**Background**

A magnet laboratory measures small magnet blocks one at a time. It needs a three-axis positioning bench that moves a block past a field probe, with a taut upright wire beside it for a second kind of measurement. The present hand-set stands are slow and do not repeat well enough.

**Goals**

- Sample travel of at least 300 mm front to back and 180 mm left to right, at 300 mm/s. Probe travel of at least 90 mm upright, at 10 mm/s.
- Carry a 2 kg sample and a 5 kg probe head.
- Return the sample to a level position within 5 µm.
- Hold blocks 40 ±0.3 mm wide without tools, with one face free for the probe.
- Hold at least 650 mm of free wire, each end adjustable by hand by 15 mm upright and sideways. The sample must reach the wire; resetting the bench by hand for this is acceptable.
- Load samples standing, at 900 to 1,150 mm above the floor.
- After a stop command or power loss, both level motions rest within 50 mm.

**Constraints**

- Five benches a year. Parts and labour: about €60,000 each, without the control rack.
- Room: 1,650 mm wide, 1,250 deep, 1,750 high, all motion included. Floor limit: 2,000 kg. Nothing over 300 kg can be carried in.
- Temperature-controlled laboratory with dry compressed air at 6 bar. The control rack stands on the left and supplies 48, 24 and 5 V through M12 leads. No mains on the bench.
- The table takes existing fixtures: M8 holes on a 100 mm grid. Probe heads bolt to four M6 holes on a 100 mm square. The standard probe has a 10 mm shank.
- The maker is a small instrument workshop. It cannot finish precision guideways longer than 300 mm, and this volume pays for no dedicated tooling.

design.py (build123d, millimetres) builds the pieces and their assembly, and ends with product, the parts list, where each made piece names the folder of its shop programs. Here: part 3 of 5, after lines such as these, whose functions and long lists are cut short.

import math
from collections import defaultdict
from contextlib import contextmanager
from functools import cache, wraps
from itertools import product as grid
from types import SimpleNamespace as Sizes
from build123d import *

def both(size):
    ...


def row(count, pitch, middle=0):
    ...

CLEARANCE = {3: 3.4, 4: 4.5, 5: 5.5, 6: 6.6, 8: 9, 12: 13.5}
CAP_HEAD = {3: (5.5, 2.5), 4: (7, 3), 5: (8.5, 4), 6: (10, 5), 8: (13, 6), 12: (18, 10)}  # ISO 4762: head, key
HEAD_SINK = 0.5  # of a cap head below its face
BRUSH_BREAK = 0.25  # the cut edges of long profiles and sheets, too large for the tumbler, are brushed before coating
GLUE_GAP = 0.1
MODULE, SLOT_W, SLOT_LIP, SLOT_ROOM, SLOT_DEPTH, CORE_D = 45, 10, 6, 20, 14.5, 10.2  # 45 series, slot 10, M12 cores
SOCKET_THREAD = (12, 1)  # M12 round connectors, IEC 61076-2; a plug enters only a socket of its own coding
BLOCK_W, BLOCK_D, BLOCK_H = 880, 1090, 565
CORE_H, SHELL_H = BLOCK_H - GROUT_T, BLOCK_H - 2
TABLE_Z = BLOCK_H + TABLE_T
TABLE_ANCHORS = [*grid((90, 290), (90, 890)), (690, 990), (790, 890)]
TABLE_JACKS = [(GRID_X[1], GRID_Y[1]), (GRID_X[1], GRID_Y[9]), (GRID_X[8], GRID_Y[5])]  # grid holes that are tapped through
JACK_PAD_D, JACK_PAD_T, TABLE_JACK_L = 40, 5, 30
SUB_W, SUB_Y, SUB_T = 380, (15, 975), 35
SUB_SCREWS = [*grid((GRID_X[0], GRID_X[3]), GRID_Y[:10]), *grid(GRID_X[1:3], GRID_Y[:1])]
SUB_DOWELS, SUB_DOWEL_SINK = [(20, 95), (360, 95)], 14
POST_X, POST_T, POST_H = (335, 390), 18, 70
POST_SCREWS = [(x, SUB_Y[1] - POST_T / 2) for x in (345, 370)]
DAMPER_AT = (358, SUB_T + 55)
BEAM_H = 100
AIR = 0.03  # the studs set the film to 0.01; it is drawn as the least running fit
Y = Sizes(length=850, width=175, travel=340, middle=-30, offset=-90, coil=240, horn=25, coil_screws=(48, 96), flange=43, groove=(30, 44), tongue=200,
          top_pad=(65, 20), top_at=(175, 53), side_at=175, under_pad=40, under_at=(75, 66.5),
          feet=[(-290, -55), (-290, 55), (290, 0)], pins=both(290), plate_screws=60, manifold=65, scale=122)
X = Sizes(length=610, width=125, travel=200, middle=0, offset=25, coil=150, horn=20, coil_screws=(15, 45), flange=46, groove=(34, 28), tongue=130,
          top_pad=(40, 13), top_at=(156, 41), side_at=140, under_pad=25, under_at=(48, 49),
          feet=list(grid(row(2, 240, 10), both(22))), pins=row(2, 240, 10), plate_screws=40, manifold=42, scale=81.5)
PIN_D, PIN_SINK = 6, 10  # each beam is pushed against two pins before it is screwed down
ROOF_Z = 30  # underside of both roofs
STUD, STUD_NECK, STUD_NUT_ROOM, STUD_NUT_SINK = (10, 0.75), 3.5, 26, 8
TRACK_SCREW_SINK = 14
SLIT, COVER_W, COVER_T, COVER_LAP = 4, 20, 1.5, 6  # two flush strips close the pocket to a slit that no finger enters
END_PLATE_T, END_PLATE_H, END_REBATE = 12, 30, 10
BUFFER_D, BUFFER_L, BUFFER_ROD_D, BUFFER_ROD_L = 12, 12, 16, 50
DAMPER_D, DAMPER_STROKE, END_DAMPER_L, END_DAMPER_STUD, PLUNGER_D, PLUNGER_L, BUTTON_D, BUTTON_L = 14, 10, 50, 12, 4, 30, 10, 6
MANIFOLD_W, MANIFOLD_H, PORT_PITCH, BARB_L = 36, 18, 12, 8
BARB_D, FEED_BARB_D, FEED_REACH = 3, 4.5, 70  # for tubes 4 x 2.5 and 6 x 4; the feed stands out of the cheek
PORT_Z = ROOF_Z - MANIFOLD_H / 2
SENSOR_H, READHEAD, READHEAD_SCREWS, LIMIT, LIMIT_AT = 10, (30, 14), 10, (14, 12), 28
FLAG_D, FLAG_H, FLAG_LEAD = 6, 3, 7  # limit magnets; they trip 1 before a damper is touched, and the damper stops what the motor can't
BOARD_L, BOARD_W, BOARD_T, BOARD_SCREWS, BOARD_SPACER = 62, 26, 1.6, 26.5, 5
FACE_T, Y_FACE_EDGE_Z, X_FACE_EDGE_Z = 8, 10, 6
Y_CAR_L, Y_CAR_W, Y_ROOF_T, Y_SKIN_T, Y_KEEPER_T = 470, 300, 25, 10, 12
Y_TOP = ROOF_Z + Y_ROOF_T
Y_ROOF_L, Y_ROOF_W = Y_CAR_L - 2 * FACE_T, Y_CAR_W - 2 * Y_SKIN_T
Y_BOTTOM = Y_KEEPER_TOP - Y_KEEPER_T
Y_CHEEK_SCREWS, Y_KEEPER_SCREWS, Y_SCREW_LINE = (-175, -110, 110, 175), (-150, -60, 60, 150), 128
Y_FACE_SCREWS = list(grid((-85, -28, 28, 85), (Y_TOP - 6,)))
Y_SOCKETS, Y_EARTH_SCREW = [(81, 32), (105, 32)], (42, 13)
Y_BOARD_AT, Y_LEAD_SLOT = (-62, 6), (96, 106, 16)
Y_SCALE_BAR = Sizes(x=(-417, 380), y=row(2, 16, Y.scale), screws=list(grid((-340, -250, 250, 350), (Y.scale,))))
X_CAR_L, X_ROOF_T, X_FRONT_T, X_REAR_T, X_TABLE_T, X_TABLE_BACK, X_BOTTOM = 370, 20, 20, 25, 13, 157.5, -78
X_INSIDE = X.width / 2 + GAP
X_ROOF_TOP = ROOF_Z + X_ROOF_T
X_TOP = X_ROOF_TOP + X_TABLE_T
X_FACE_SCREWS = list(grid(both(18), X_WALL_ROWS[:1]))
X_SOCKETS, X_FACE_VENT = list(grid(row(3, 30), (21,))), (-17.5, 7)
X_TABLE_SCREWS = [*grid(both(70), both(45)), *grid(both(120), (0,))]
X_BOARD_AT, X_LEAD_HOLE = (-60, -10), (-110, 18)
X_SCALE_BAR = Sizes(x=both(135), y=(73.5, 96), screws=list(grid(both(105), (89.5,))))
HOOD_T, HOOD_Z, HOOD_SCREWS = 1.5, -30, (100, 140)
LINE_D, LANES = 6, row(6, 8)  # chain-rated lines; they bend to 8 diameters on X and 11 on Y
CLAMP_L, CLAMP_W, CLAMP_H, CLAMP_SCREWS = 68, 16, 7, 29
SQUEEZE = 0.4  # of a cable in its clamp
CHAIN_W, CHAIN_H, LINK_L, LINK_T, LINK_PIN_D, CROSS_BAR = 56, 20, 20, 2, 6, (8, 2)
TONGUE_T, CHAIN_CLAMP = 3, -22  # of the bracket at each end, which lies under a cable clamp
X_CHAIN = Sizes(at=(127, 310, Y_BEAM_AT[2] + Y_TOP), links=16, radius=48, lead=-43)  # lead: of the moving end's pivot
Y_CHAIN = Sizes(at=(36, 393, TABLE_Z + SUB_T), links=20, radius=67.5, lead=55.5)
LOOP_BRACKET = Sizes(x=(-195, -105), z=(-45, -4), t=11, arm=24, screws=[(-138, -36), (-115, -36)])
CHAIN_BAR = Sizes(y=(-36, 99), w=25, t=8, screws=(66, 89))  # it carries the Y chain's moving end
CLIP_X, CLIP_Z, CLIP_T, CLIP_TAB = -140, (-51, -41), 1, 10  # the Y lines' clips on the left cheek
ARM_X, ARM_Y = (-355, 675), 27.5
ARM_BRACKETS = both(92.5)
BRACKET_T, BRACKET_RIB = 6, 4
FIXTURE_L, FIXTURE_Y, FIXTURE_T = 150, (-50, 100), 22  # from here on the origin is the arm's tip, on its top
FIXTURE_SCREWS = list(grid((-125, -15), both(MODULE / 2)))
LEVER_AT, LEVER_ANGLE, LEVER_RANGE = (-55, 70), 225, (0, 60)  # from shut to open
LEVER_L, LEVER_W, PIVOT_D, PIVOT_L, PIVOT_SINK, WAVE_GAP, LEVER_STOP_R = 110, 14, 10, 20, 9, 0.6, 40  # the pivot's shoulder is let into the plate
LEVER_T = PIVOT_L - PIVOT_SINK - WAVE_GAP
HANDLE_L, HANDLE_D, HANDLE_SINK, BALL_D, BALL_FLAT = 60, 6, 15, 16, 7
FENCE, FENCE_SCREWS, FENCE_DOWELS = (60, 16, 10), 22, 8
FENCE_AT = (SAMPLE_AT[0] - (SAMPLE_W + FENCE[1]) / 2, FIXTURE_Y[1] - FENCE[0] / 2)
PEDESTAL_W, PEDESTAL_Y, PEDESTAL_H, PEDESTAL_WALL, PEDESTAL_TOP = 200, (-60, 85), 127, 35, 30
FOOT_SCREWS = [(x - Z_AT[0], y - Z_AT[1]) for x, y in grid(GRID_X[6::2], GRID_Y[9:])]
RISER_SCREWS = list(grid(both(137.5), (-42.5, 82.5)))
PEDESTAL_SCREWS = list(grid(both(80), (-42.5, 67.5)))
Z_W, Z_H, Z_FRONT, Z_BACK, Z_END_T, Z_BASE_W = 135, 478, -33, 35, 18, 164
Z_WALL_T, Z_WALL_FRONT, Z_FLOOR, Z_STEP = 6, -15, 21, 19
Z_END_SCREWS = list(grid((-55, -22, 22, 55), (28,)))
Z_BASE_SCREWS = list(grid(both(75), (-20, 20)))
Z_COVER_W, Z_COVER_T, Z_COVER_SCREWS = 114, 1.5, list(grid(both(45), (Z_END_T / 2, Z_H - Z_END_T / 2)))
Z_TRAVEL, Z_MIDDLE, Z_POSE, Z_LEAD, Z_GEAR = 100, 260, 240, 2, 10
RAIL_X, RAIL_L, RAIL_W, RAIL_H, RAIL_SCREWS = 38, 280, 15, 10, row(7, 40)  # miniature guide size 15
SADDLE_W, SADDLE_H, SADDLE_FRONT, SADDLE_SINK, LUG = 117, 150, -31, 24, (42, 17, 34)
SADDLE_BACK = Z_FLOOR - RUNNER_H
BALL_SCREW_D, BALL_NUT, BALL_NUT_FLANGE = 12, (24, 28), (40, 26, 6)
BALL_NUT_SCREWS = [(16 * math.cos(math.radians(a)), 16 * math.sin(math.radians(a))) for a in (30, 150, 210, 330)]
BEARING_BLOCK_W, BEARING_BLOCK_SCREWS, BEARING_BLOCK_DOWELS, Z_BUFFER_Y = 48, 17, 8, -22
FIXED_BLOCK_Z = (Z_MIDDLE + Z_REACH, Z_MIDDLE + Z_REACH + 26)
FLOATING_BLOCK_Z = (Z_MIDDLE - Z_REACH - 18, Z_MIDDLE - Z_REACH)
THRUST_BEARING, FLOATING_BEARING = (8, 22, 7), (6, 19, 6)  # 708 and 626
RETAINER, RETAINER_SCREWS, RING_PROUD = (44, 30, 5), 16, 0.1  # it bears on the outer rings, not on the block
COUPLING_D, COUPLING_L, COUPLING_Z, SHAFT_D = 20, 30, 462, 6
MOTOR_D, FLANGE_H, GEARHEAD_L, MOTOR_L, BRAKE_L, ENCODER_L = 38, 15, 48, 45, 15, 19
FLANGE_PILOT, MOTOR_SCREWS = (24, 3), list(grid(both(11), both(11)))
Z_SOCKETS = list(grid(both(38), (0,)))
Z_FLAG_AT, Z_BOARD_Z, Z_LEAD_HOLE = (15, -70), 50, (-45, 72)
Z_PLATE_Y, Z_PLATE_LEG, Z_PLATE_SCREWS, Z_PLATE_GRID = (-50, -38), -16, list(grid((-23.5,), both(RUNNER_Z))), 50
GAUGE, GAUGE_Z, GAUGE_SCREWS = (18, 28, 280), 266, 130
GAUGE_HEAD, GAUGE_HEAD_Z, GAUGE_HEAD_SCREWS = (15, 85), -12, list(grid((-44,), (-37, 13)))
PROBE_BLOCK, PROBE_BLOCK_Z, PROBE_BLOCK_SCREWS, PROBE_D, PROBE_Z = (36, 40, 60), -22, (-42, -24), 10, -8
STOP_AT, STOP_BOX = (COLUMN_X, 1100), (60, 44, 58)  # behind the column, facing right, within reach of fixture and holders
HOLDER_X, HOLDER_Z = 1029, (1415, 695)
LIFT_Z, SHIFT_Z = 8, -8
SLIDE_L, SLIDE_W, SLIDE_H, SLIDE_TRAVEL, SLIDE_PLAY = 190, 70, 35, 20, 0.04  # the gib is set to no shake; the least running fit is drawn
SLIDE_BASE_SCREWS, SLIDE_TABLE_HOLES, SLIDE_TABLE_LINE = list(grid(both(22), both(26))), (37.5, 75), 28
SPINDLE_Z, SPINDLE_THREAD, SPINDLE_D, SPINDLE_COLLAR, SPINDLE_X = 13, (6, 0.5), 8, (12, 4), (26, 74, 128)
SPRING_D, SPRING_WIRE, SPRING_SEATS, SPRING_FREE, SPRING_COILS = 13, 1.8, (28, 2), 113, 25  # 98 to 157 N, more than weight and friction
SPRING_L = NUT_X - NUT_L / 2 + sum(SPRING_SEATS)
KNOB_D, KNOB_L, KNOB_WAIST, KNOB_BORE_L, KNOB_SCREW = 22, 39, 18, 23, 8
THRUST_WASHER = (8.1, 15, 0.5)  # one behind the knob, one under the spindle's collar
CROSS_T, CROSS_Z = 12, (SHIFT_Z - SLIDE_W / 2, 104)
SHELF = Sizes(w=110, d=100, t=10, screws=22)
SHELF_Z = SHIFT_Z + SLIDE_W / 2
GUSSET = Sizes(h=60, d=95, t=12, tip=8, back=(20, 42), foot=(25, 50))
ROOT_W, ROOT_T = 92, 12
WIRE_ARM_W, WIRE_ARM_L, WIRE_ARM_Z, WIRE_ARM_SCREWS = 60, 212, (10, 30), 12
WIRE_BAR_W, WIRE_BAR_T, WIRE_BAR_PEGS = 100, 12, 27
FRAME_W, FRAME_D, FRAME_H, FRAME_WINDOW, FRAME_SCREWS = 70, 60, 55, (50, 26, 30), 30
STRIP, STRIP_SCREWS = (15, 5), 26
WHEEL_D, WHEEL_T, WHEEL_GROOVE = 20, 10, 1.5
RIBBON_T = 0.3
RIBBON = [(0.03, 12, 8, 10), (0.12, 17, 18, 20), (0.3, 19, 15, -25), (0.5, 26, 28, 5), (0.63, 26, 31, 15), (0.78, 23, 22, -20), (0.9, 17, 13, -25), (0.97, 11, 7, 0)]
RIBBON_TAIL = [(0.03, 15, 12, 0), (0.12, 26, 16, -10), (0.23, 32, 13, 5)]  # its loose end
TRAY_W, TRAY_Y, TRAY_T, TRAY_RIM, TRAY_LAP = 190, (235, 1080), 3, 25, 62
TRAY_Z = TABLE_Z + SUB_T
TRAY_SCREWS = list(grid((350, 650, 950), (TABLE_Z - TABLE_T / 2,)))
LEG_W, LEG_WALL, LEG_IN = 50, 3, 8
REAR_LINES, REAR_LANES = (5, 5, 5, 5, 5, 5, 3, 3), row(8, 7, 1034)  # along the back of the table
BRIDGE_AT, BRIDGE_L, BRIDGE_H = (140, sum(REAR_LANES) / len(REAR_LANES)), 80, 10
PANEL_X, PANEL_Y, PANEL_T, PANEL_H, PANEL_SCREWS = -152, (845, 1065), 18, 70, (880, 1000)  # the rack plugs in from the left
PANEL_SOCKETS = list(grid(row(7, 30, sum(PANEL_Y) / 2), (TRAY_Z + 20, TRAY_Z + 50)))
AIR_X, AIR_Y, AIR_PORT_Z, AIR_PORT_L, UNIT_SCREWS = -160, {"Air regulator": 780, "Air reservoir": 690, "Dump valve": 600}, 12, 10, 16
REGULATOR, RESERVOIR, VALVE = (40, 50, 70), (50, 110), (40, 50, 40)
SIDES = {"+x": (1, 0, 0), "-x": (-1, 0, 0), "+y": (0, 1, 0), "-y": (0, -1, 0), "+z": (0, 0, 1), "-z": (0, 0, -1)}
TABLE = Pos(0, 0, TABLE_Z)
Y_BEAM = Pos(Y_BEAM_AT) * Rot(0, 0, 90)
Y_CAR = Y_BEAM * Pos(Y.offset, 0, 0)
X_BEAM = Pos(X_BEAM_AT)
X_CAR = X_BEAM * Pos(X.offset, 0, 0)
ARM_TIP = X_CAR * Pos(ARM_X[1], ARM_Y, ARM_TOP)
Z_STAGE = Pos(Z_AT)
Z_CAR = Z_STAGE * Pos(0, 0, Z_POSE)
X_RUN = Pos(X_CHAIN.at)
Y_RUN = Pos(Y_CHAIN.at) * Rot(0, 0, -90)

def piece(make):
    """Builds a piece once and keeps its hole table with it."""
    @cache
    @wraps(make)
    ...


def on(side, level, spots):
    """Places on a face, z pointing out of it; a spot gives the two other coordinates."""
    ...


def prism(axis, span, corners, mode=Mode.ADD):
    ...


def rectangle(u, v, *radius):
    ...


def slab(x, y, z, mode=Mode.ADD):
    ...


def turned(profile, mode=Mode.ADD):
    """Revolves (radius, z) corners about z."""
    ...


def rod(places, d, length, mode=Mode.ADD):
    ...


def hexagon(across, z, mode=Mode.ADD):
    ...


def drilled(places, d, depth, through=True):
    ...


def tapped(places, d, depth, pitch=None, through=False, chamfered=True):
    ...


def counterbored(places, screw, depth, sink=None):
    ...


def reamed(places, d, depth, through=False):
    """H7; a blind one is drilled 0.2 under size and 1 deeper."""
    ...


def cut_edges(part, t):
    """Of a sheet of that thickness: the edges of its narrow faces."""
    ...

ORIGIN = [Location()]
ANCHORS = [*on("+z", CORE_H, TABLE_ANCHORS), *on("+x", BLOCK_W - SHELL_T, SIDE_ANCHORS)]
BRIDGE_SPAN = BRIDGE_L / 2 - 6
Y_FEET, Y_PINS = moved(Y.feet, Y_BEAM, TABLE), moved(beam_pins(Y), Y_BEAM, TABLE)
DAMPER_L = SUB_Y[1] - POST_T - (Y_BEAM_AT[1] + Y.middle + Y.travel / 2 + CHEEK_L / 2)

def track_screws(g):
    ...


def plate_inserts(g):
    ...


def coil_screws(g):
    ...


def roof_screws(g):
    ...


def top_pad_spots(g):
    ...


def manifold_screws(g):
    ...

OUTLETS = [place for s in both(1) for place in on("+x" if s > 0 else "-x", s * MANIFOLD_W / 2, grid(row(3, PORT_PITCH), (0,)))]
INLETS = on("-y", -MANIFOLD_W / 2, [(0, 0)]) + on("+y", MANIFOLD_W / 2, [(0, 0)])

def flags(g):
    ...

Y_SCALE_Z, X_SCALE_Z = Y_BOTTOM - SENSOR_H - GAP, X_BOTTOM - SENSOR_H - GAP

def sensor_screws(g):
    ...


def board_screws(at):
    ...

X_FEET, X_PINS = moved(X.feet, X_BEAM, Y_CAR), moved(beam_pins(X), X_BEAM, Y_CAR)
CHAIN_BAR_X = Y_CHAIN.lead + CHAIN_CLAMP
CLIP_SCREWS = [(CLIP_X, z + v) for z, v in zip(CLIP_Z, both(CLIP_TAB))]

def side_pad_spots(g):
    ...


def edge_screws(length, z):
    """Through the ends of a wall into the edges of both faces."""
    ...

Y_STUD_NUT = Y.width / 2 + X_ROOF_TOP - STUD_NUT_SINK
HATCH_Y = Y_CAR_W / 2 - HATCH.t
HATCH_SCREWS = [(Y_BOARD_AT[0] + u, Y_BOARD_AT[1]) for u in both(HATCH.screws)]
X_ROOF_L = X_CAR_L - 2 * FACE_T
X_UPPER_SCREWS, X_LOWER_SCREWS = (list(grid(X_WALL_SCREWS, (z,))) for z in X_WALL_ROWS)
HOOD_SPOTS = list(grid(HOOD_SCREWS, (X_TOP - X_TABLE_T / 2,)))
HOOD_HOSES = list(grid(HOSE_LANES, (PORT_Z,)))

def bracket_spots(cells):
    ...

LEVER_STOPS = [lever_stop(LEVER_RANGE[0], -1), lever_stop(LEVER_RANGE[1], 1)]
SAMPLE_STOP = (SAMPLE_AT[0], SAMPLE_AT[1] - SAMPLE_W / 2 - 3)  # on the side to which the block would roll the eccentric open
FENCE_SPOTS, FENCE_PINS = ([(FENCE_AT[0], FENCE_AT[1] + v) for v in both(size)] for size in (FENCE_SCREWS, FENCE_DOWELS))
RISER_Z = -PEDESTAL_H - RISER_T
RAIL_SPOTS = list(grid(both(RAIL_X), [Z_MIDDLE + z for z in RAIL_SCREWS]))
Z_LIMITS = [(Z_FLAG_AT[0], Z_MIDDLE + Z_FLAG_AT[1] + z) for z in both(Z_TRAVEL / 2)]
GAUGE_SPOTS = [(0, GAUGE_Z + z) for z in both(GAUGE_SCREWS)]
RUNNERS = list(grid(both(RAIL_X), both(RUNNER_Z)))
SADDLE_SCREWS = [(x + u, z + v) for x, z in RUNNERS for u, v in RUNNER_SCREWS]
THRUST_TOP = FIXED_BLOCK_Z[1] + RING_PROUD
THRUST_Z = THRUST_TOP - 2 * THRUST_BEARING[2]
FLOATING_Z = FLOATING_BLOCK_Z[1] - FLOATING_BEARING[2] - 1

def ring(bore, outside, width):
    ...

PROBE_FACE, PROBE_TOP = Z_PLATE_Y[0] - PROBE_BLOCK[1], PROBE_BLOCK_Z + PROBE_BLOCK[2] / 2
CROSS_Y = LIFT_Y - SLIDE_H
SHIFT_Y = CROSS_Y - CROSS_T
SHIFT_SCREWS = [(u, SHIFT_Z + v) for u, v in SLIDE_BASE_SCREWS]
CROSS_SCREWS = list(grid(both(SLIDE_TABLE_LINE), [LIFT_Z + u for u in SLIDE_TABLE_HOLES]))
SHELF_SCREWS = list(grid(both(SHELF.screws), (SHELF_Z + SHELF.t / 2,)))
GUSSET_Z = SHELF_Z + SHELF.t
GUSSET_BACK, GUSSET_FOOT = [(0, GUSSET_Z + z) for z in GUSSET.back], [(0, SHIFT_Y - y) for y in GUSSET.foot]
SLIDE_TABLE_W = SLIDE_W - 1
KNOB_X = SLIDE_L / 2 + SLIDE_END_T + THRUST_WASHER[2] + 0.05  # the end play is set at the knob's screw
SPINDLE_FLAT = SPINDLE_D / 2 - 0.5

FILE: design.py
def spindle_outline():
    (tip, relief, end), r, journal = SPINDLE_X, SPINDLE_THREAD[0] / 2, SPINDLE_D / 2 - 0.02
    collar, face = SPINDLE_COLLAR[0] / 2, SLIDE_L / 2 - THRUST_WASHER[2]
    return [(r - 0.5, tip), (r, tip + 0.5), (r, relief - 2), (r - 0.4, relief - 2), (r - 0.4, relief), (SPINDLE_D / 2, relief), (SPINDLE_D / 2, face - SPINDLE_COLLAR[1]),
            (collar, face - SPINDLE_COLLAR[1]), (collar, face), (journal, face), (journal, end - 0.5), (journal - 0.5, end)]


@piece
def make_spindle():
    with BuildPart() as p:
        turned([(0, SPINDLE_X[0]), *spindle_outline(), (0, SPINDLE_X[2])])
        slab((SPINDLE_FLAT, SPINDLE_D), both(SPINDLE_D), row(2, 8, KNOB_X + KNOB_SCREW), Mode.SUBTRACT)
    return p.part


KNOB_OUTLINE = [(KNOB_D / 2 - 1, 0), (KNOB_D / 2, 1), (KNOB_D / 2, 20), (KNOB_WAIST / 2, 23), (KNOB_WAIST / 2, 26), (KNOB_D / 2, 29), (KNOB_D / 2, KNOB_L - 1), (KNOB_D / 2 - 1, KNOB_L)]


@piece
def make_knob():
    with BuildPart() as p:
        turned([(0, 0), *KNOB_OUTLINE, (0, KNOB_L)])
        reamed(on("-z", 0, [(0, 0)]), SPINDLE_D, KNOB_BORE_L)
        tapped(on("+x", KNOB_D / 2, [(0, KNOB_SCREW)]), 4, KNOB_D / 2 - 3, through=True)
    return p.part


@piece
def make_slide_spring():
    return ring(SPRING_D - 2 * SPRING_WIRE, SPRING_D, SPRING_L)


@piece
def make_cross_plate():
    with BuildPart() as p:
        slab(both(SLIDE_W / 2), (SHIFT_Y, CROSS_Y), CROSS_Z)
        counterbored(on("-y", SHIFT_Y, CROSS_SCREWS), 5, CROSS_T)
        counterbored(on("+y", CROSS_Y, SHIFT_SCREWS), 5, CROSS_T)
        counterbored(on("+y", CROSS_Y, SHELF_SCREWS + GUSSET_BACK), 4, CROSS_T)
    return p.part


@piece
def make_cross_shelf():
    with BuildPart() as p:
        prism("z", (SHELF_Z, GUSSET_Z), rectangle(both(SHELF.w / 2), (SHIFT_Y - SHELF.d, SHIFT_Y), 3))
        tapped(on("+y", SHIFT_Y, SHELF_SCREWS), 4, 10)
        counterbored(on("-z", SHELF_Z, GUSSET_FOOT), 4, SHELF.t)
    return p.part


@piece
def make_gusset():
    g, y, z = GUSSET, SHIFT_Y, GUSSET_Z
    with BuildPart() as p:
        prism("x", both(g.t / 2), [(y, z), (y - g.d, z), (y - g.d, z + g.tip / 2), (y - g.tip, z + g.h), (y, z + g.h)])
        tapped(on("+y", y, GUSSET_BACK), 4, 10)
        tapped(on("-z", z, GUSSET_FOOT), 4, 8)
    return p.part


# from here on the origin is the middle of the level slide's table
ROOT_SCREWS = list(grid(both(SLIDE_TABLE_HOLES[0]), both(SLIDE_TABLE_LINE)))
WIRE_ARM_MID = sum(WIRE_ARM_Z) / 2
WIRE_ARM_SPOTS, WIRE_PEGS = (list(grid(both(x), (WIRE_ARM_MID,))) for x in (WIRE_ARM_SCREWS, WIRE_BAR_PEGS))
WIRE_ARM_END = -ROOT_T - WIRE_ARM_L
WIRE_BAR_FACE = WIRE_ARM_END - WIRE_BAR_T
FRAME_FACE = WIRE_BAR_FACE + STRIP[1]
FRAME_SPOTS = list(grid(both(20), (WIRE_ARM_END + FRAME_SCREWS,)))
STRIP_SPOTS = list(grid(both(STRIP_SCREWS), (WIRE_ARM_Z[0] - STRIP[0] / 2,)))


@piece
def make_root_plate():
    with BuildPart() as p:
        slab(both(ROOT_W / 2), (-ROOT_T, 0), both(SLIDE_TABLE_W / 2))
        counterbored(on("-y", -ROOT_T, ROOT_SCREWS), 5, ROOT_T)
        counterbored(on("+y", 0, WIRE_ARM_SPOTS), 6, ROOT_T)
    return p.part


@piece
def make_wire_arm():
    with BuildPart() as p:
        slab(both(WIRE_ARM_W / 2), (WIRE_ARM_END, -ROOT_T), WIRE_ARM_Z)
        tapped(on("+y", -ROOT_T, WIRE_ARM_SPOTS) + on("-y", WIRE_ARM_END, WIRE_ARM_SPOTS), 6, 12)
        counterbored(on("+z", WIRE_ARM_Z[1], FRAME_SPOTS), 5, WIRE_ARM_Z[1] - WIRE_ARM_Z[0])
    return p.part


@piece
def make_wire_bar():
    """It insulates the wire from the bench; a measuring lead can be clamped with the wire under the thumb screw."""
    with BuildPart() as p:
        slab(both(WIRE_BAR_W / 2), (WIRE_BAR_FACE, WIRE_ARM_END), WIRE_ARM_Z)
        counterbored(on("-y", WIRE_BAR_FACE, WIRE_ARM_SPOTS), 6, WIRE_BAR_T)
        tapped(on("-y", WIRE_BAR_FACE, WIRE_PEGS), 5, WIRE_BAR_T, through=True)
    return p.part


@piece
def make_wire_frame():
    top, (w, h, depth) = WIRE_ARM_Z[0], FRAME_WINDOW
    with BuildPart() as p:
        slab(both(FRAME_W / 2), (FRAME_FACE, FRAME_FACE + FRAME_D), (top - FRAME_H, top))
        prism("y", (FRAME_FACE, FRAME_FACE + depth), rectangle(both(w / 2), (top - STRIP[0] - 6 - h, top - STRIP[0] - 6), 5.5), Mode.SUBTRACT)
        tapped(on("+z", top, FRAME_SPOTS), 5, 12)
        tapped(on("-y", FRAME_FACE, STRIP_SPOTS), 3, 8)
    return p.part


@piece
def make_frame_strip():
    with BuildPart() as p:
        slab(both(FRAME_W / 2), (WIRE_BAR_FACE, FRAME_FACE), (WIRE_ARM_Z[0] - STRIP[0], WIRE_ARM_Z[0]))
        counterbored(on("-y", WIRE_BAR_FACE, STRIP_SPOTS), 3, STRIP[1])
    return p.part


WHEEL_OUTLINE = [(WHEEL_D / 2, WHEEL_T), (WHEEL_D / 2, WHEEL_T / 2 + 1), (WHEEL_D / 2 - WHEEL_GROOVE, WHEEL_T / 2 + 1), (WHEEL_D / 2 - WHEEL_GROOVE, WHEEL_T / 2 - 1),
                 (WHEEL_D / 2, WHEEL_T / 2 - 1), (WHEEL_D / 2, 0)]


@piece
def make_wire_guide():
    with BuildPart() as p:
        turned([(0, WHEEL_T), *WHEEL_OUTLINE, (0, 0)])
        drilled(on("+z", WHEEL_T, [(0, 0)]), CLEARANCE[5], WHEEL_T)
    return p.part


@piece
def make_wire_peg():
    with BuildPart() as p:
        turned([(0, -10), (2.5, -10), (2.5, 0), (5, 0), (5, 9), (12, 9), (12, 18, 2), (0, 18)])
    return p.part


RIBBON_L = HOLDER_Z[0] - HOLDER_Z[1] + 2 * (SHIFT_Z + WIRE_ARM_MID)


@piece
def make_warning_tape():
    """It hangs in front of the wire, knotted round the screw heads of both guides."""
    knot, top = CAP_HEAD[5][0] / 2, (0.007, 3, 2, 0)
    with BuildPart() as p:
        for stations, belly in (([top, *RIBBON, (1 - top[0], *top[1:])], -0.2), ([top, *RIBBON_TAIL], 0.05)):
            for share, drift, width, twist in stations:
                with BuildSketch(Plane.XY.offset(-share * RIBBON_L)), Locations((drift, belly * width)):
                    Rectangle(width, RIBBON_T, rotation=twist)
            loft()
        knots = on("-y", 2, [(0, 0), (0, -RIBBON_L)])
        rod(knots, 2 * knot + 4, 4)
        rod(knots, 2 * knot, 4, Mode.SUBTRACT)
    return p.part


# ================================================================== cable shelf
LEGS = [(LEG_IN + LEG_W / 2 - TRAY_W, y) for y in (TRAY_Y[0] + LEG_IN + LEG_W / 2, TRAY_Y[1] - LEG_IN - LEG_W / 2)]
PANEL_FEET = [(PANEL_X - PANEL_T / 2, y) for y in PANEL_SCREWS]
UNIT_FEET = [(AIR_X, y + v) for y in AIR_Y.values() for v in both(UNIT_SCREWS)]


@piece
def make_shelf():
    t, top, left = TRAY_T, TRAY_Z, -TRAY_W
    with BuildPart() as p:
        front = TRAY_Y[0] + 2 * t
        prism("y", (front + 1, TRAY_Y[1]), [(left, top - TRAY_RIM), (left, top, 2 * t), (0, top, 2 * t), (0, top - TRAY_LAP), (-t, top - TRAY_LAP), (-t, top - t, t),
                                            (left + t, top - t, t), (left + t, top - TRAY_RIM)])
        prism("x", (left + 2 * t + 1, -2 * t - 1), [(front + 1, top), (TRAY_Y[0], top, 2 * t), (TRAY_Y[0], top - TRAY_RIM), (TRAY_Y[0] + t, top - TRAY_RIM),
                                                    (TRAY_Y[0] + t, top - t, t), (front + 1, top - t)])
        chamfer(cut_edges(p, t), BRUSH_BREAK)
        drilled(on("-x", -t, TRAY_SCREWS), CLEARANCE[8], t)
        drilled(on("+z", top, UNIT_FEET), CLEARANCE[4], t)
        drilled(on("+z", top, PANEL_FEET), CLEARANCE[5], t)
    return p.part


@piece
def make_shelf_leg():
    with BuildPart() as p:
        prism("z", (0, TRAY_Z - TRAY_T), rectangle(both(LEG_W / 2), both(LEG_W / 2), 2 * LEG_WALL))
        prism("z", (0, TRAY_Z - TRAY_T), rectangle(both(LEG_W / 2 - LEG_WALL), both(LEG_W / 2 - LEG_WALL), LEG_WALL), Mode.SUBTRACT)
    return p.part


@piece
def make_connector_panel():
    with BuildPart() as p:
        slab((PANEL_X - PANEL_T, PANEL_X), PANEL_Y, (TRAY_Z, TRAY_Z + PANEL_H))
        tapped(on("+x", PANEL_X, PANEL_SOCKETS), SOCKET_THREAD[0], PANEL_T, SOCKET_THREAD[1], through=True)
        tapped(on("-z", TRAY_Z, PANEL_FEET), 5, 8.5)
    return p.part


@piece
def make_cable_clip():
    r = LINE_D / 2
    with BuildPart() as p:
        rod(on("+y", -5, [(0, r + CLIP_T)]), 2 * (r + CLIP_T), 10)
        slab((0, CLIP_TAB + 5), both(5), (0, 2 * CLIP_T))
        rod(on("+y", -5, [(0, r + CLIP_T)]), 2 * r, 10, Mode.SUBTRACT)
        drilled(on("+z", 2 * CLIP_T, [(CLIP_TAB, 0)]), CLEARANCE[4], 2 * CLIP_T)
    return p.part


@piece
def make_cable_bridge():
    """It presses the rear lines on the table: the thick ones, then two thin."""
    lanes, thick, thin = [y - BRIDGE_AT[1] for y in REAR_LANES], max(REAR_LINES) - SQUEEZE, min(REAR_LINES) - SQUEEZE
    start, step, end = lanes[0] - 4, lanes[-3] + 4, lanes[-1] + 4
    with BuildPart() as p:
        prism("x", both(6), [(-BRIDGE_L / 2, 0), (start, 0), (start, thick, 1.9), (step, thick, 1.9), (step, thin), (end, thin, 1.9), (end, 0),
                             (BRIDGE_L / 2, 0), (BRIDGE_L / 2, BRIDGE_H), (-BRIDGE_L / 2, BRIDGE_H)])
        drilled(on("+z", BRIDGE_H, grid((0,), both(BRIDGE_SPAN))), CLEARANCE[4], BRIDGE_H)
    return p.part


AIR_PORT, VALVE_PORTS = [(0, AIR_PORT_Z)], list(grid(row(3, 13), (AIR_PORT_Z,)))


def unit_feet():
    tapped(on("-z", 0, grid((0,), both(UNIT_SCREWS))), 4, 10)


@piece
def make_regulator():
    w, d, h = REGULATOR
    with BuildPart() as p:
        prism("z", (0, h), rectangle(both(w / 2), both(d / 2), 4))
        rod([Pos(0, 0, h)], 30, 28)  # setting knob
        rod(on("-y", -d / 2, [(0, 48)]), 32, 10)  # gauge with pressure switch
        rod(on("-y", -d / 2, AIR_PORT) + on("-x", -w / 2, AIR_PORT), 11, AIR_PORT_L)
        unit_feet()
    return p.part


@piece
def make_reservoir():
    d, h = RESERVOIR
    with BuildPart() as p:
        turned([(0, 0), (d / 2, 0), (d / 2, h, 12), (0, h)])
        rod(on("-y", 1 - d / 2, AIR_PORT) + on("+y", d / 2 - 1, AIR_PORT), 11, AIR_PORT_L + 1)
        unit_feet()
    return p.part


@piece
def make_dump_valve():
    w, d, h = VALVE
    with BuildPart() as p:
        prism("z", (0, h), rectangle(both(w / 2), both(d / 2), 4))
        prism("z", (h, h + 30), rectangle(both(11), both(15), 2))  # coil
        rod(on("-y", -d / 2, VALVE_PORTS) + on("+y", d / 2, AIR_PORT) + on("-x", -w / 2, AIR_PORT), 11, AIR_PORT_L)  # outlets, inlet and silencer
        unit_feet()
    return p.part


@piece
def make_stop_button():
    w, d, h = STOP_BOX
    with BuildPart() as p:
        prism("z", (0, h), rectangle(both(w / 2), both(d / 2), 4))
        turned([(0, h), (11, h), (11, h + 18), (20, h + 18), (20, h + 32, 7), (0, h + 32)])
        tapped(on("-z", 0, [(0, 0)]), 8, 12)
    return p.part


SOCKET_FLANGE, SOCKET_STUB, SOCKET_BACK, PLUG_L = 3, 8, 18, 42


@piece
def make_socket():
    r = SOCKET_THREAD[0] / 2
    with BuildPart() as p:
        turned([(0, -SOCKET_BACK), (5, -SOCKET_BACK), (5, -8), (r, -8), (r, SOCKET_FLANGE + SOCKET_STUB), (0, SOCKET_FLANGE + SOCKET_STUB)])
        hexagon(15, (0, SOCKET_FLANGE))
    return p.part


COUPLER_BACK = PANEL_T + SOCKET_FLANGE + SOCKET_STUB


@piece
def make_coupler():
    """It passes the panel and has a mating face at each end."""
    r, front = SOCKET_THREAD[0] / 2, SOCKET_FLANGE + SOCKET_STUB
    with BuildPart() as p:
        turned([(0, SOCKET_STUB - COUPLER_BACK), (4.2, SOCKET_STUB - COUPLER_BACK), (4.2, -COUPLER_BACK), (r, -COUPLER_BACK), (r, front), (0, front)])
        hexagon(15, (0, SOCKET_FLANGE))
    return p.part


@piece
def make_plug():
    with BuildPart() as p:
        turned([(6, 0), (8, 0), (8, 12), (7, 12), (7, 15), (8, 15), (8, PLUG_L - 10), (6.5, PLUG_L), (0, PLUG_L), (0, SOCKET_STUB), (6, SOCKET_STUB)])
    return p.part


# ================================================================== fasteners
@piece
def make_screw(d, length):
    head, key = CAP_HEAD[d]
    with BuildPart() as p:
        turned([(0, -length), (0.4 * d, -length), (d / 2, 0.1 * d - length), (d / 2, 0), (head / 2, 0), (head / 2, 0.9 * d), (head / 2 - 0.1 * d, d), (0, d)])
        hexagon(key, (0.45 * d, d), Mode.SUBTRACT)
    return p.part


@piece
def make_button_screw(d, length):
    head, high = 1.9 * d, 0.55 * d
    with BuildPart() as p:
        turned([(0, -length), (0.4 * d, -length), (d / 2, 0.1 * d - length), (d / 2, 0), (head / 2, 0), (head / 2, 0.15 * high), (0.4 * head, 0.65 * high), (0.22 * head, high), (0, high)])
        hexagon(d / 2 + 0.5, (0.3 * high, high), Mode.SUBTRACT)
    return p.part


@piece
def make_set_screw(d, length):
    with BuildPart() as p:
        turned([(0, -length), (0.38 * d, -length), (d / 2, 0.12 * d - length), (d / 2, 0), (0, 0)])
        hexagon(d / 2, (-d / 2, 0), Mode.SUBTRACT)
    return p.part


@piece
def make_nut(d, across, height):
    with BuildPart() as p:
        hexagon(across, (0, height))
        rod(ORIGIN, d, height, Mode.SUBTRACT)
    return p.part


@piece
def make_washer(bore, outside, thick):
    return ring(bore, outside, thick)


@piece
def make_dowel(d, length):
    with BuildPart() as p:
        rod(ORIGIN, d, length)
        chamfer(p.edges().filter_by(GeomType.CIRCLE), d / 10)
    return p.part


# ================================================================== assembly, step by step
# Screws on the carriages, and the studs of rods, buffers and damper, go in with thread locker; slides and screws are greased
PLACES, BODIES, JOINS, STEPS = defaultdict(list), defaultdict(list, frame=[]), [], [[]]
HERE = [(Location(), "frame")]
UP, DOWN = (0, 0, 1), (0, 0, -1)


@contextmanager
def station(frame=None, body=None):
    """What follows is placed in that frame and belongs to that body."""
    HERE.append((frame or HERE[-1][0], body or HERE[-1][1]))
    yield
    HERE.pop()


def heading(place, way):
    return [round(v, 4) + 0 for v in (place * Pos(way)).position - place.position]


@contextmanager
def aside(name, way, travel):
    """What follows is built on the bench and then brought in as one."""
    STEPS.append([])
    yield
    steps = STEPS.pop()
    STEPS[-1] += [{"group": name, "steps": steps}, {"put": ["@" + name], "from": heading(HERE[-1][0], way), "travel": travel}]


def copy(name, place, body=None):
    PLACES[name].append(HERE[-1][0] * place)
    BODIES[body or HERE[-1][1]].append(f"{name}-{len(PLACES[name])}")
    return f"{name}-{len(PLACES[name])}"


def last(name):
    return f"{name}-{len(PLACES[name])}"


def fit(name, places=ORIGIN, way=None, travel=100, join=None):
    """Puts copies in from that way, or else along their own z; join: (the piece that holds them, how)."""
    ways = defaultdict(list)
    for place in places:
        new = copy(name, place)
        ways[tuple(heading(HERE[-1][0], way) if way else heading(HERE[-1][0] * place, UP))].append(new)
        if join:
            JOINS.append([new, last(join[0]), join[1]])
    STEPS[-1] += [{"put": copies, "from": list(w), "travel": travel} for w, copies in ways.items()]


def fit_unit(parts, way, travel=100):
    """A bought unit goes in whole: (piece, place, body) for each of its parts."""
    STEPS[-1].append({"put": [copy(*part) for part in parts], "from": heading(HERE[-1][0], way), "travel": travel})


def lifted(places, height):
    return [place * Pos(0, 0, height) for place in places]


def screw(d, length, places, sink=None):
    """Cap screws; unless told otherwise their heads lie in counterbores."""
    fit(f"Screw M{d}x{length}", lifted(places, -(d + HEAD_SINK if sink is None else sink)), travel=length + 2 * d)


def facing(at, out, port):
    return Location(Plane(at, x_dir=port, z_dir=out))


SOCKETS = {"Signal": "Socket", "Motor": "Motor socket", "Drive": "Drive socket"}
PLUGS = {"Signal": "Plug", "Motor": "Motor plug", "Drive": "Drive plug", "Stop": "Stop plug", "Data": "Data plug"}
WHITE_PLUGS = {"Signal": "White plug", "Motor": "White motor plug"}


def plug_in(places, socket, plug):
    fit(socket, places, travel=40)
    fit(plug, lifted(places, SOCKET_FLANGE), travel=20)


def fit_board(side, level, at):
    holes = on(side, level, board_screws(at))
    fit("Board spacer", holes, travel=20)
    fit("Junction board", lifted(on(side, level, [at]), BOARD_SPACER), travel=20)
    screw(3, 12, lifted(holes, BOARD_SPACER + BOARD_T), 0)


def fit_chain_end(place):
    """The bracket, and on it both halves of a cable clamp."""
    clamp = place * Pos(CHAIN_CLAMP, 0, TONGUE_T) * Rot(0, 0, 90)
    fit("Chain bracket", [place], travel=30)
    fit("Cable clamp", [clamp], travel=30)
    fit("Cable clamp", [clamp * Pos(0, 0, 2 * CLAMP_H) * Rot(180, 0, 0)], heading(clamp, UP), 30)
    screw(4, 25, [clamp * Pos(u, 0, 2 * CLAMP_H) for u in both(CLAMP_SCREWS)], 0)


def fit_chain(name):
    """Its end links go into the last two brackets."""
    chain, count = copy(name, Location()), len(PLACES["Chain bracket"])
    STEPS[-1].append({"put": [chain], "in_place": "threaded"})
    JOINS.extend([chain, f"Chain bracket-{n}", "linked"] for n in (count - 1, count))


PLUNGERS = []


def fit_damper(name, place, length, joint, hit_by):
    """The plunger is a body of its own; the damper's spring holds it out."""
    tip = place * Pos(0, 0, length + DAMPER_STROKE)
    fit_unit([(name, place), (name + " plunger", tip, joint)], heading(place, UP), 30)
    PLUNGERS.append(Sizes(name=joint, on=HERE[-1][1], frame=HERE[-1][0] * tip, between=[last(name + " plunger"), hit_by]))

def build_base():
    middle = Pos(BLOCK_W / 2, BLOCK_D / 2, 0)
    fit("Front shell", [middle], travel=BLOCK_H)
    fit("Rear shell", [middle * Rot(0, 0, 180)], travel=BLOCK_H, join=("Front shell", "weld"))  # two corner seams, ground flush
    fit("Anchor", ANCHORS[:len(TABLE_ANCHORS)])
    fit("Anchor", ANCHORS[len(TABLE_ANCHORS):], UP, BLOCK_H)
    STEPS[-1].append({"put": [copy("Concrete core", Location())], "in_place": "poured"})
    fit("Jack pad", on("+z", CORE_H, TABLE_JACKS), travel=20)
    STEPS[-1].append({"put": [copy("Grout bed", Location())], "in_place": "poured"})
    fit("Table plate", [TABLE])
    fit("Set screw M8x30", on("+z", CORE_H + JACK_PAD_T + TABLE_JACK_L, TABLE_JACKS), travel=60)
    screw(12, 55, on("+z", TABLE_Z, TABLE_ANCHORS))


def build_beam(g, axis):
    fit(f"{axis} beam")
    fit("Foot insert", on("-z", -BEAM_H, g.feet), travel=30, join=(f"{axis} beam", "glue"))
    fit("End insert", plate_inserts(g), travel=30, join=(f"{axis} beam", "glue"))
    fit(f"{axis} magnet track")
    screw(5, 40, on("-z", -BEAM_H, track_screws(g)), TRACK_SCREW_SINK)
    for side, s in (("-x", -1), ("+x", 1)):
        place, = on(side, s * (g.length / 2 - END_REBATE), [(0, -END_PLATE_H / 2)])
        with aside(f"{axis} end stop {side}", SIDES[side], 120):
            fit(f"{axis} end plate", [place])
            fit("Buffer rod", [place], (-s, 0, 0), 20)
            fit_damper("End damper", place * Pos(0, 0, -BUFFER_ROD_L) * Rot(180, 0, 0), END_DAMPER_L, f"{axis.lower()} {'far' if s > 0 else 'near'} damper", f"{axis} carrier-1")
        screw(6, 16, [place * Pos(u, 0, END_PLATE_T) for u in both(g.plate_screws)])


def build_scale(g, axis, top, bar, *screws):
    fit(f"{axis} scale bar", travel=30)
    screw(*screws, on("+z", top, bar.screws))
    fit("Limit magnet", on("+z", top - FLAG_H, flags(g)), travel=10, join=(f"{axis} scale bar", "glue"))
    fit(f"{axis} scale", [Pos(g.middle, g.scale, top)], travel=10, join=(f"{axis} scale bar", "glue"))


def fit_pins(top, spots, holder):
    fit("Dowel 6x16", on("+z", top - PIN_SINK, spots), travel=30, join=(holder, "press"))


def fit_covers(g, axis):
    """Once the coil hangs in its track, they are slid in under the roof and pressed down into the glue."""
    path = [[0, 0, COVER_T + 2 * GLUE_GAP], heading(HERE[-1][0], (-g.length, 0, 0))]
    for turn in (0, 180):
        strip = copy(f"{axis} cover strip", Pos(0, 0, -COVER_T - GLUE_GAP) * Rot(0, 0, turn))
        STEPS[-1].append({"put": [strip], "path": path})
        JOINS.append([strip, f"{axis} beam-1", "glue"])


def top_pads(g):
    return [facing((x, y, AIR), UP, (-x, 0, 0)) for x, y in top_pad_spots(g)]


def side_pads(g, s):
    return [facing((x, s * (g.width / 2 + AIR), z), (0, s, 0), (-x, 0, 0)) for x, z in side_pad_spots(g)]


def under_pads(g, s):
    return [facing((k * g.under_at[0], s * g.under_at[1], -g.flange - AIR), DOWN, (k, s, 0)) for k in both(1)]


def build_roof(g, axis, pad_name, top, carrier_screw):
    fit(f"{axis} roof")
    fit(pad_name, top_pads(g), DOWN, 60)
    fit("Stud nut", on("+z", top - STUD_NUT_SINK, top_pad_spots(g)), travel=20)
    with station(HERE[-1][0] * Pos(-g.middle, 0, 0)), aside(f"{axis} forcer", DOWN, 30):
        fit(f"{axis} carrier")
        fit(f"{axis} coil", way=DOWN, travel=50)
        screw(4, 20, on("+z", ROOF_Z, coil_screws(g)))
    screw(5, carrier_screw, on("+z", top, roof_screws(g)))
    for s in both(1):
        place = Pos(0, s * g.manifold, PORT_Z)
        inner, outer = (place * port for port in INLETS[::s])
        with aside(f"{axis} manifold {'-+'[s > 0]}", DOWN, 40):
            fit("Manifold", [place])
            fit("Barb", [*(place * port for port in OUTLETS), inner], travel=15)
            if s < 0:
                fit("Gallery plug", [outer], travel=15)
    screw(3, 25, on("-z", ROOF_Z - MANIFOLD_H, manifold_screws(g)), 0)


def fit_sensors(g, bottom):
    fit("Readhead", on("-z", bottom, [(0, g.scale)]), travel=20)
    fit("Limit sensor", on("-z", bottom, grid(both(LIMIT_AT), (g.scale,))), travel=20)
    screw(3, 12, on("-z", bottom - SENSOR_H, sensor_screws(g)))


def fit_faces(axis, roof_l, screws, sockets, codings, plugs):
    for name, turn in ((f"{axis} plug face", 0), (f"{axis} blank face", 180)):
        place = Rot(0, 0, turn) * Pos(-roof_l / 2, 0, 0)
        fit(name, [place], heading(place, (-1, 0, 0)), 30)
        screw(4, 12, [place * spot for spot in on("-x", -FACE_T, screws)])
    for spot, coding in zip(sockets, codings):
        plug_in(on("-x", -roof_l / 2 - FACE_T, [spot]), SOCKETS[coding], plugs[coding])


# The pads' tubes go on the manifolds on the bench, and on the pads while the cheek or wall stands this far off
Y_STAND_OFF, X_STAND_OFF = 60, 40


def build_y_axis():
    with station(TABLE):
        for name, spot in zip(("Dowel 8x24", "Dowel 8x40"), SUB_DOWELS):
            fit(name, on("+z", -SUB_DOWEL_SINK, [spot]), travel=30, join=("Table plate", "press"))
        with aside("Y guide", UP, 100):
            fit("Sub plate")
            fit_pins(SUB_T, Y_PINS, "Sub plate")
            with station(Y_BEAM):
                with aside("Y beam unit", UP, 100):
                    build_beam(Y, "Y")
                build_scale(Y, "Y", Y_SCALE_Z, Y_SCALE_BAR, 5, 25)
            screw(8, 40, on("-z", 0, Y_FEET))
            fit("Stop post")
            screw(6, 40, on("-z", 0, POST_SCREWS))
        screw(8, 40, on("+z", SUB_T, SUB_SCREWS))
        fit_damper("Damper", *on("-y", SUB_Y[1] - POST_T, [DAMPER_AT]), DAMPER_L, "post damper", "Y fixed cheek-1")
    with station(Y_CAR, "Y carriage"):
        with aside("Y roof unit", UP, 150):
            build_roof(Y, "Y", "Large pad", Y_TOP, 30)
            fit_pins(Y_TOP, X_PINS, "Y roof")
            with station(X_BEAM):
                with aside("X beam unit", UP, 100):
                    build_beam(X, "X")
                build_scale(X, "X", X_SCALE_Z, X_SCALE_BAR, 4, 12)
            screw(8, 30, on("-z", ROOF_Z, X_FEET))
        with station(Y_BEAM, "frame"):
            fit_covers(Y, "Y")
        for s, name in ((-1, "Y fixed cheek"), (1, "Y set cheek")):
            turn = Rot(0, 0, 90 - 90 * s)
            with aside(name + " unit", (0, s, 0), Y_STAND_OFF):
                fit(name, [turn])
                if s < 0:
                    fit("Bonded pad", side_pads(Y, s), (0, -s, 0), 30, join=(name, "glue"))
                else:
                    fit("Set pad", side_pads(Y, s), (0, -s, 0), 50)
                    fit("Stud nut", on("+y", Y_STUD_NUT, side_pad_spots(Y)), travel=30)
                fit("Y keeper", [turn], DOWN, 30)
                screw(6, 16, on("-z", Y_BOTTOM, grid(Y_KEEPER_SCREWS, (s * Y_SCREW_LINE,))))
                fit("Bonded pad", under_pads(Y, s), UP, 30, join=("Y keeper", "glue"))
                if s > 0:
                    fit_sensors(Y, Y_BOTTOM)
            screw(6, 30, on("+z", Y_TOP, grid(Y_CHEEK_SCREWS, (s * Y_SCREW_LINE,))))
        fit("Feed barb", on("+y", Y.manifold + MANIFOLD_W / 2, [(0, PORT_Z)]), travel=FEED_REACH + 10)
        with aside("Y hatch unit", (0, 1, 0), 40):
            fit("Y hatch")
            fit_board("-y", HATCH_Y, Y_BOARD_AT)
        screw(3, 8, on("+y", Y_CAR_W / 2, HATCH_SCREWS))
        fit_faces("Y", Y_ROOF_L, Y_FACE_SCREWS, Y_SOCKETS, ("Motor", "Signal"), WHITE_PLUGS)
        edge = edge_screws(Y_CAR_L, Y_FACE_EDGE_Z)
        fit("Button screw M3x20", on("-y", -Y_CAR_W / 2, edge) + on("+y", Y_CAR_W / 2, edge), travel=30)
        fit("Button screw M4x8", on("-x", -Y_CAR_L / 2, [Y_EARTH_SCREW]), travel=20)


def build_x_axis():
    with station(X_CAR, "X carriage"):
        with aside("X roof unit", UP, 150):
            build_roof(X, "X", "Set pad", X_ROOF_TOP, 25)
        with station(X_BEAM, "Y carriage"):
            fit_covers(X, "X")
        for s, name, thick, upper, lower in ((-1, "X front wall", X_FRONT_T, 25, 12), (1, "X rear wall", X_REAR_T, 30, 16)):
            turn, side, outer = Rot(0, 0, 90 - 90 * s), "-+"[s > 0] + "y", s * (X_INSIDE + thick)
            with aside(name + " unit", (0, s, 0), X_STAND_OFF):
                fit(name, [turn])
                if s < 0:
                    fit("Bonded pad", side_pads(X, s), (0, -s, 0), 30, join=(name, "glue"))
                else:
                    fit("Set pad", side_pads(X, s), (0, -s, 0), 50)
                    fit("Stud nut", on(side, outer, side_pad_spots(X)), travel=30)
                    fit_board(side, outer, X_BOARD_AT)
                    fit_sensors(X, X_BOTTOM)
                fit("X keeper", [turn], (0, -s, 0), 50)
                screw(5, lower, on(side, outer, X_LOWER_SCREWS))
                fit("Small pad", under_pads(X, s), UP, 30, join=("X keeper", "glue"))
            screw(5, upper, on(side, outer, X_UPPER_SCREWS))
        fit("Twin inlet", on("+y", X.manifold + MANIFOLD_W / 2, [(0, PORT_Z)]), travel=50)
        fit_faces("X", X_ROOF_L, X_FACE_SCREWS, X_SOCKETS, ("Motor", "Signal", "Signal"), PLUGS)
        edge = edge_screws(X_CAR_L, X_FACE_EDGE_Z)
        fit("Button screw M3x30", on("-y", -X_INSIDE - X_FRONT_T, edge) + on("+y", X_INSIDE + X_REAR_T, edge), travel=40)
        fit("X table")
        screw(6, 16, on("+z", X_TOP, X_TABLE_SCREWS))
        fit("X hood", way=(0, 1, 0))
        fit("Grommet", on("-x", -X_CAR_L / 2 - HOOD_T, HOOD_HOSES), travel=10, join=("X hood", "snap"))
        fit("Button screw M4x8", on("+x", X_CAR_L / 2 + HOOD_T, HOOD_SPOTS) + on("-x", -X_CAR_L / 2 - HOOD_T, HOOD_SPOTS), travel=20)
        fit("Loop bracket", way=(0, -1, 0))
        screw(5, 12, on("-y", -X_INSIDE - X_FRONT_T - LOOP_BRACKET.t, LOOP_BRACKET.screws))


def build_y_chain():
    top = 2 * Y_CHAIN.radius + CHAIN_H
    with station(Y_RUN):
        fit_chain_end(Location())
        with station(body="Y carriage"):
            fit("Chain bar", [Pos(CHAIN_BAR_X, 0, top)], travel=30)
            screw(4, 16, on("+z", top + CHAIN_BAR.t, grid((CHAIN_BAR_X,), CHAIN_BAR.screws)), 0)
            fit_chain_end(Pos(Y_CHAIN.lead, 0, top) * Rot(180, 0, 0))
        fit_chain("Y chain")
    with station(Y_CAR, "Y carriage"):
        fit("Cable clip", [facing((CLIP_X, Y_CAR_W / 2, z), (0, 1, 0), way) for z, way in zip(CLIP_Z, (DOWN, UP))], travel=20)
        screw(4, 10, on("+y", Y_CAR_W / 2 + 2 * CLIP_T, CLIP_SCREWS), 0)


def build_x_chain():
    with station(X_RUN, "Y carriage"):
        fit_chain_end(Location())
        with station(body="X carriage"):
            fit_chain_end(Pos(X_CHAIN.lead, 0, 2 * X_CHAIN.radius))
        fit_chain("X chain")


def fit_bracket(name, place, cells, floor_screw, wall_screw, way):
    fit(name, [place], way, 60)
    for side, length in (("+z", floor_screw), ("+y", wall_screw)):
        if length:
            screw(8, length, [place * spot for spot in on(side, BRACKET_T, bracket_spots(cells))], 0)


def build_arm():
    middle = X_TOP + MODULE / 2
    with station(X_CAR, "X carriage"):
        with aside("Arm unit", UP, 60):
            fit("Arm", on("+x", ARM_X[0], [(ARM_Y, middle)]))
            for side, s in (("-y", -1), ("+y", 1)):
                fit("Slot nut", on(side, ARM_Y + s * MODULE, grid(ARM_BRACKETS, (middle,))), (-1, 0, 0), 500)
            with station(ARM_TIP):
                fit("Slot nut", on("+z", 0, FIXTURE_SCREWS), (1, 0, 0), 150)
        for x, s in grid(ARM_BRACKETS, both(1)):
            fit_bracket("Small bracket", Pos(x, ARM_Y + s * MODULE, X_TOP) * Rot(0, 0, 90 - 90 * s), 1, 16, 20, UP)
    with station(ARM_TIP, "X carriage"):
        fit("Fixture plate")
        screw(8, 25, on("+z", FIXTURE_T, FIXTURE_SCREWS))
        fit("Dowel 6x20", on("+z", FIXTURE_T - 11, [*LEVER_STOPS, SAMPLE_STOP, *FENCE_PINS]), travel=30, join=("Fixture plate", "press"))
        fit("Fence", [Pos(*FENCE_AT, FIXTURE_T) * Rot(0, 0, 90)], travel=30)
        screw(6, 16, on("+z", FIXTURE_T + FENCE[2], FENCE_SPOTS))
        pivot = Pos(*LEVER_AT, FIXTURE_T) * Rot(0, 0, LEVER_ANGLE)
        with station(body="lever"):
            tip = pivot * on("+x", LEVER_L, [(0, LEVER_T / 2)])[0]
            fit("Lever", [pivot], travel=30)
            fit("Handle rod", [tip], travel=20, join=("Lever", "glue"))
            fit("Ball knob", lifted([tip], HANDLE_L), travel=20)
        fit("Wave washer", lifted([pivot], LEVER_T + 0.05), travel=20)
        fit("Pivot screw", lifted([pivot], -PIVOT_SINK), travel=40)


def fit_bearing(name, z):
    fit_unit([(name + " outer ring", Pos(0, 0, z)), (name + " inner ring", Pos(0, 0, z), "Z screw")], UP)


def fit_bearing_block(name, z, buffer_side):
    middle = [sum(z) / 2]
    fit(name, way=UP, travel=Z_H)
    fit("Dowel 4x16", on("+y", Z_STEP - 5.5, grid(both(BEARING_BLOCK_DOWELS), middle)), travel=30, join=("Z body", "press"))
    screw(5, 20, on("+y", Z_BACK, grid(both(BEARING_BLOCK_SCREWS), middle)))
    fit("Buffer", on(buffer_side, z[buffer_side == "+z"], [(0, Z_BUFFER_Y)]), travel=20)


MOTOR_Z = Z_H + FLANGE_H + GEARHEAD_L


def build_z_stage():
    front = (0, -1, 0)
    with station(Z_STAGE):
        fit("Foot plate")
        screw(8, 25, on("+z", RISER_Z, FOOT_SCREWS))
        with aside("Pedestal unit", UP, 50):
            fit("Riser")
            fit("Pedestal")
            screw(8, 30, on("-z", RISER_Z, PEDESTAL_SCREWS))
        fit("Brass washer", on("+z", -PEDESTAL_H, RISER_SCREWS), travel=20)
        fit("Brass screw", on("+z", 1.6 - PEDESTAL_H, RISER_SCREWS), travel=60)
        with aside("Z stage", UP, 50):
            fit("Z body")
            fit("Rail", [Pos(x, Z_FLOOR, Z_MIDDLE) for x in both(RAIL_X)], front, 60)
            screw(3, 12, on("-y", Z_FLOOR - RAIL_H, RAIL_SPOTS), 4.5)
            fit_bearing_block("Floating block", FLOATING_BLOCK_Z, "+z")
            fit_bearing("Floating", FLOATING_Z)
            fit("Limit sensor", [place * Rot(0, 0, 90) for place in on("-y", Z_STEP, Z_LIMITS)], travel=60)
            screw(3, 12, on("-y", Z_STEP - SENSOR_H, Z_LIMITS))
            fit_board("-y", Z_STEP, (0, Z_BOARD_Z))
            with station(Z_CAR, "Z carriage"):
                fit("Runner", [Pos(x, Z_FLOOR, z) for x, z in RUNNERS], UP, 320)
                with aside("Saddle unit", front, 60):
                    fit("Saddle")
                    fit("Limit magnet", on("+y", SADDLE_BACK - FLAG_H, [Z_FLAG_AT]), travel=10, join=("Saddle", "glue"))
                screw(3, 16, on("-y", SADDLE_FRONT, SADDLE_SCREWS), SADDLE_SINK)
            nut = Z_POSE + SADDLE_H / 2
            fit_unit([("Ball screw", Location(), "Z screw"), ("Ball nut", Pos(0, 0, nut), "Z carriage")], UP, 400)
            with station(body="Z carriage"):
                screw(4, 12, on("+z", nut + BALL_NUT_FLANGE[2], BALL_NUT_SCREWS), 0)
            fit_bearing_block("Fixed block", FIXED_BLOCK_Z, "-z")
            for z in (THRUST_Z, THRUST_Z + THRUST_BEARING[2]):
                fit_bearing("Thrust", z)
            JOINS.append(["Floating inner ring-1", "Ball screw-1", "press"])
            with station(body="Z screw"):
                for z in (THRUST_TOP, THRUST_TOP + 4):  # the second jams the first
                    fit("Locknut", [Pos(0, 0, z)])
            fit("Retainer", [Pos(0, 0, THRUST_TOP)])
            screw(3, 12, on("+z", THRUST_TOP + RETAINER[2], grid(both(RETAINER_SCREWS), (0,))), 0)
            with aside("Z drive", UP, 60):
                fit("Z head")
                fit("Motor flange", [Pos(0, 0, Z_H)])
                with aside("Z motor", UP, 60):  # the coupling's upper hub is clamped while its screw is in reach
                    fit_unit([("Gearhead", Pos(0, 0, Z_H + FLANGE_H)), ("Gearhead output", Pos(0, 0, Z_H + FLANGE_H), "Z screw"),
                              ("Motor stator", Pos(0, 0, MOTOR_Z)), ("Motor rotor", Pos(0, 0, MOTOR_Z), "Z rotor"),
                              ("Motor brake", Pos(0, 0, MOTOR_Z + MOTOR_L)), ("Motor encoder", Pos(0, 0, MOTOR_Z + MOTOR_L + BRAKE_L))], UP)
                    with station(body="Z screw"):
                        fit("Coupling", [Pos(0, 0, COUPLING_Z)], DOWN, 40, join=("Gearhead output", "clamp"))
                screw(3, 40, on("-z", Z_H - Z_END_T, MOTOR_SCREWS), 0)
            JOINS.append(["Coupling-1", "Ball screw-1", "clamp"])
            screw(6, 25, on("+z", Z_H, Z_END_SCREWS))
            plug_in(on("+z", Z_H, Z_SOCKETS), SOCKETS["Drive"], "Steel plug")
            fit("Z base", way=DOWN, travel=30)
            screw(6, 25, on("-z", 0, Z_END_SCREWS))
        screw(6, 30, on("+z", Z_END_T, Z_BASE_SCREWS), 0)
        fit("Z cover", way=front, travel=30)
        fit("Button screw M3x6", on("-y", Z_FRONT - Z_COVER_T, Z_COVER_SCREWS), travel=20)
        with station(Z_CAR, "Z carriage"):
            with aside("Probe unit", front, 50):
                fit("Z plate")
                fit("Probe block", way=front, travel=30)
                screw(5, 20, on("+y", Z_PLATE_Y[1], grid((0,), PROBE_BLOCK_SCREWS)))
                fit("Probe", on("-y", PROBE_FACE, [(0, PROBE_Z)]), travel=40)
                fit("Set screw M4x12", on("+z", PROBE_Z + PROBE_D / 2 + 12, [(0, PROBE_FACE + 12)]), travel=30)
            screw(4, 12, on("+x", Z_W / 2, Z_PLATE_SCREWS) + on("-x", -Z_W / 2, Z_PLATE_SCREWS))
        fit_unit([("Gauge housing", Location()), ("Gauge head", Pos(0, 0, Z_POSE), "Z carriage")], (-1, 0, 0), 40)
        screw(4, 20, on("-x", -Z_W / 2 - GAUGE[0], GAUGE_SPOTS))
        with station(Z_CAR, "Z carriage"):
            screw(4, 20, on("-x", -Z_W / 2 - GAUGE_HEAD[0], GAUGE_HEAD_SCREWS))
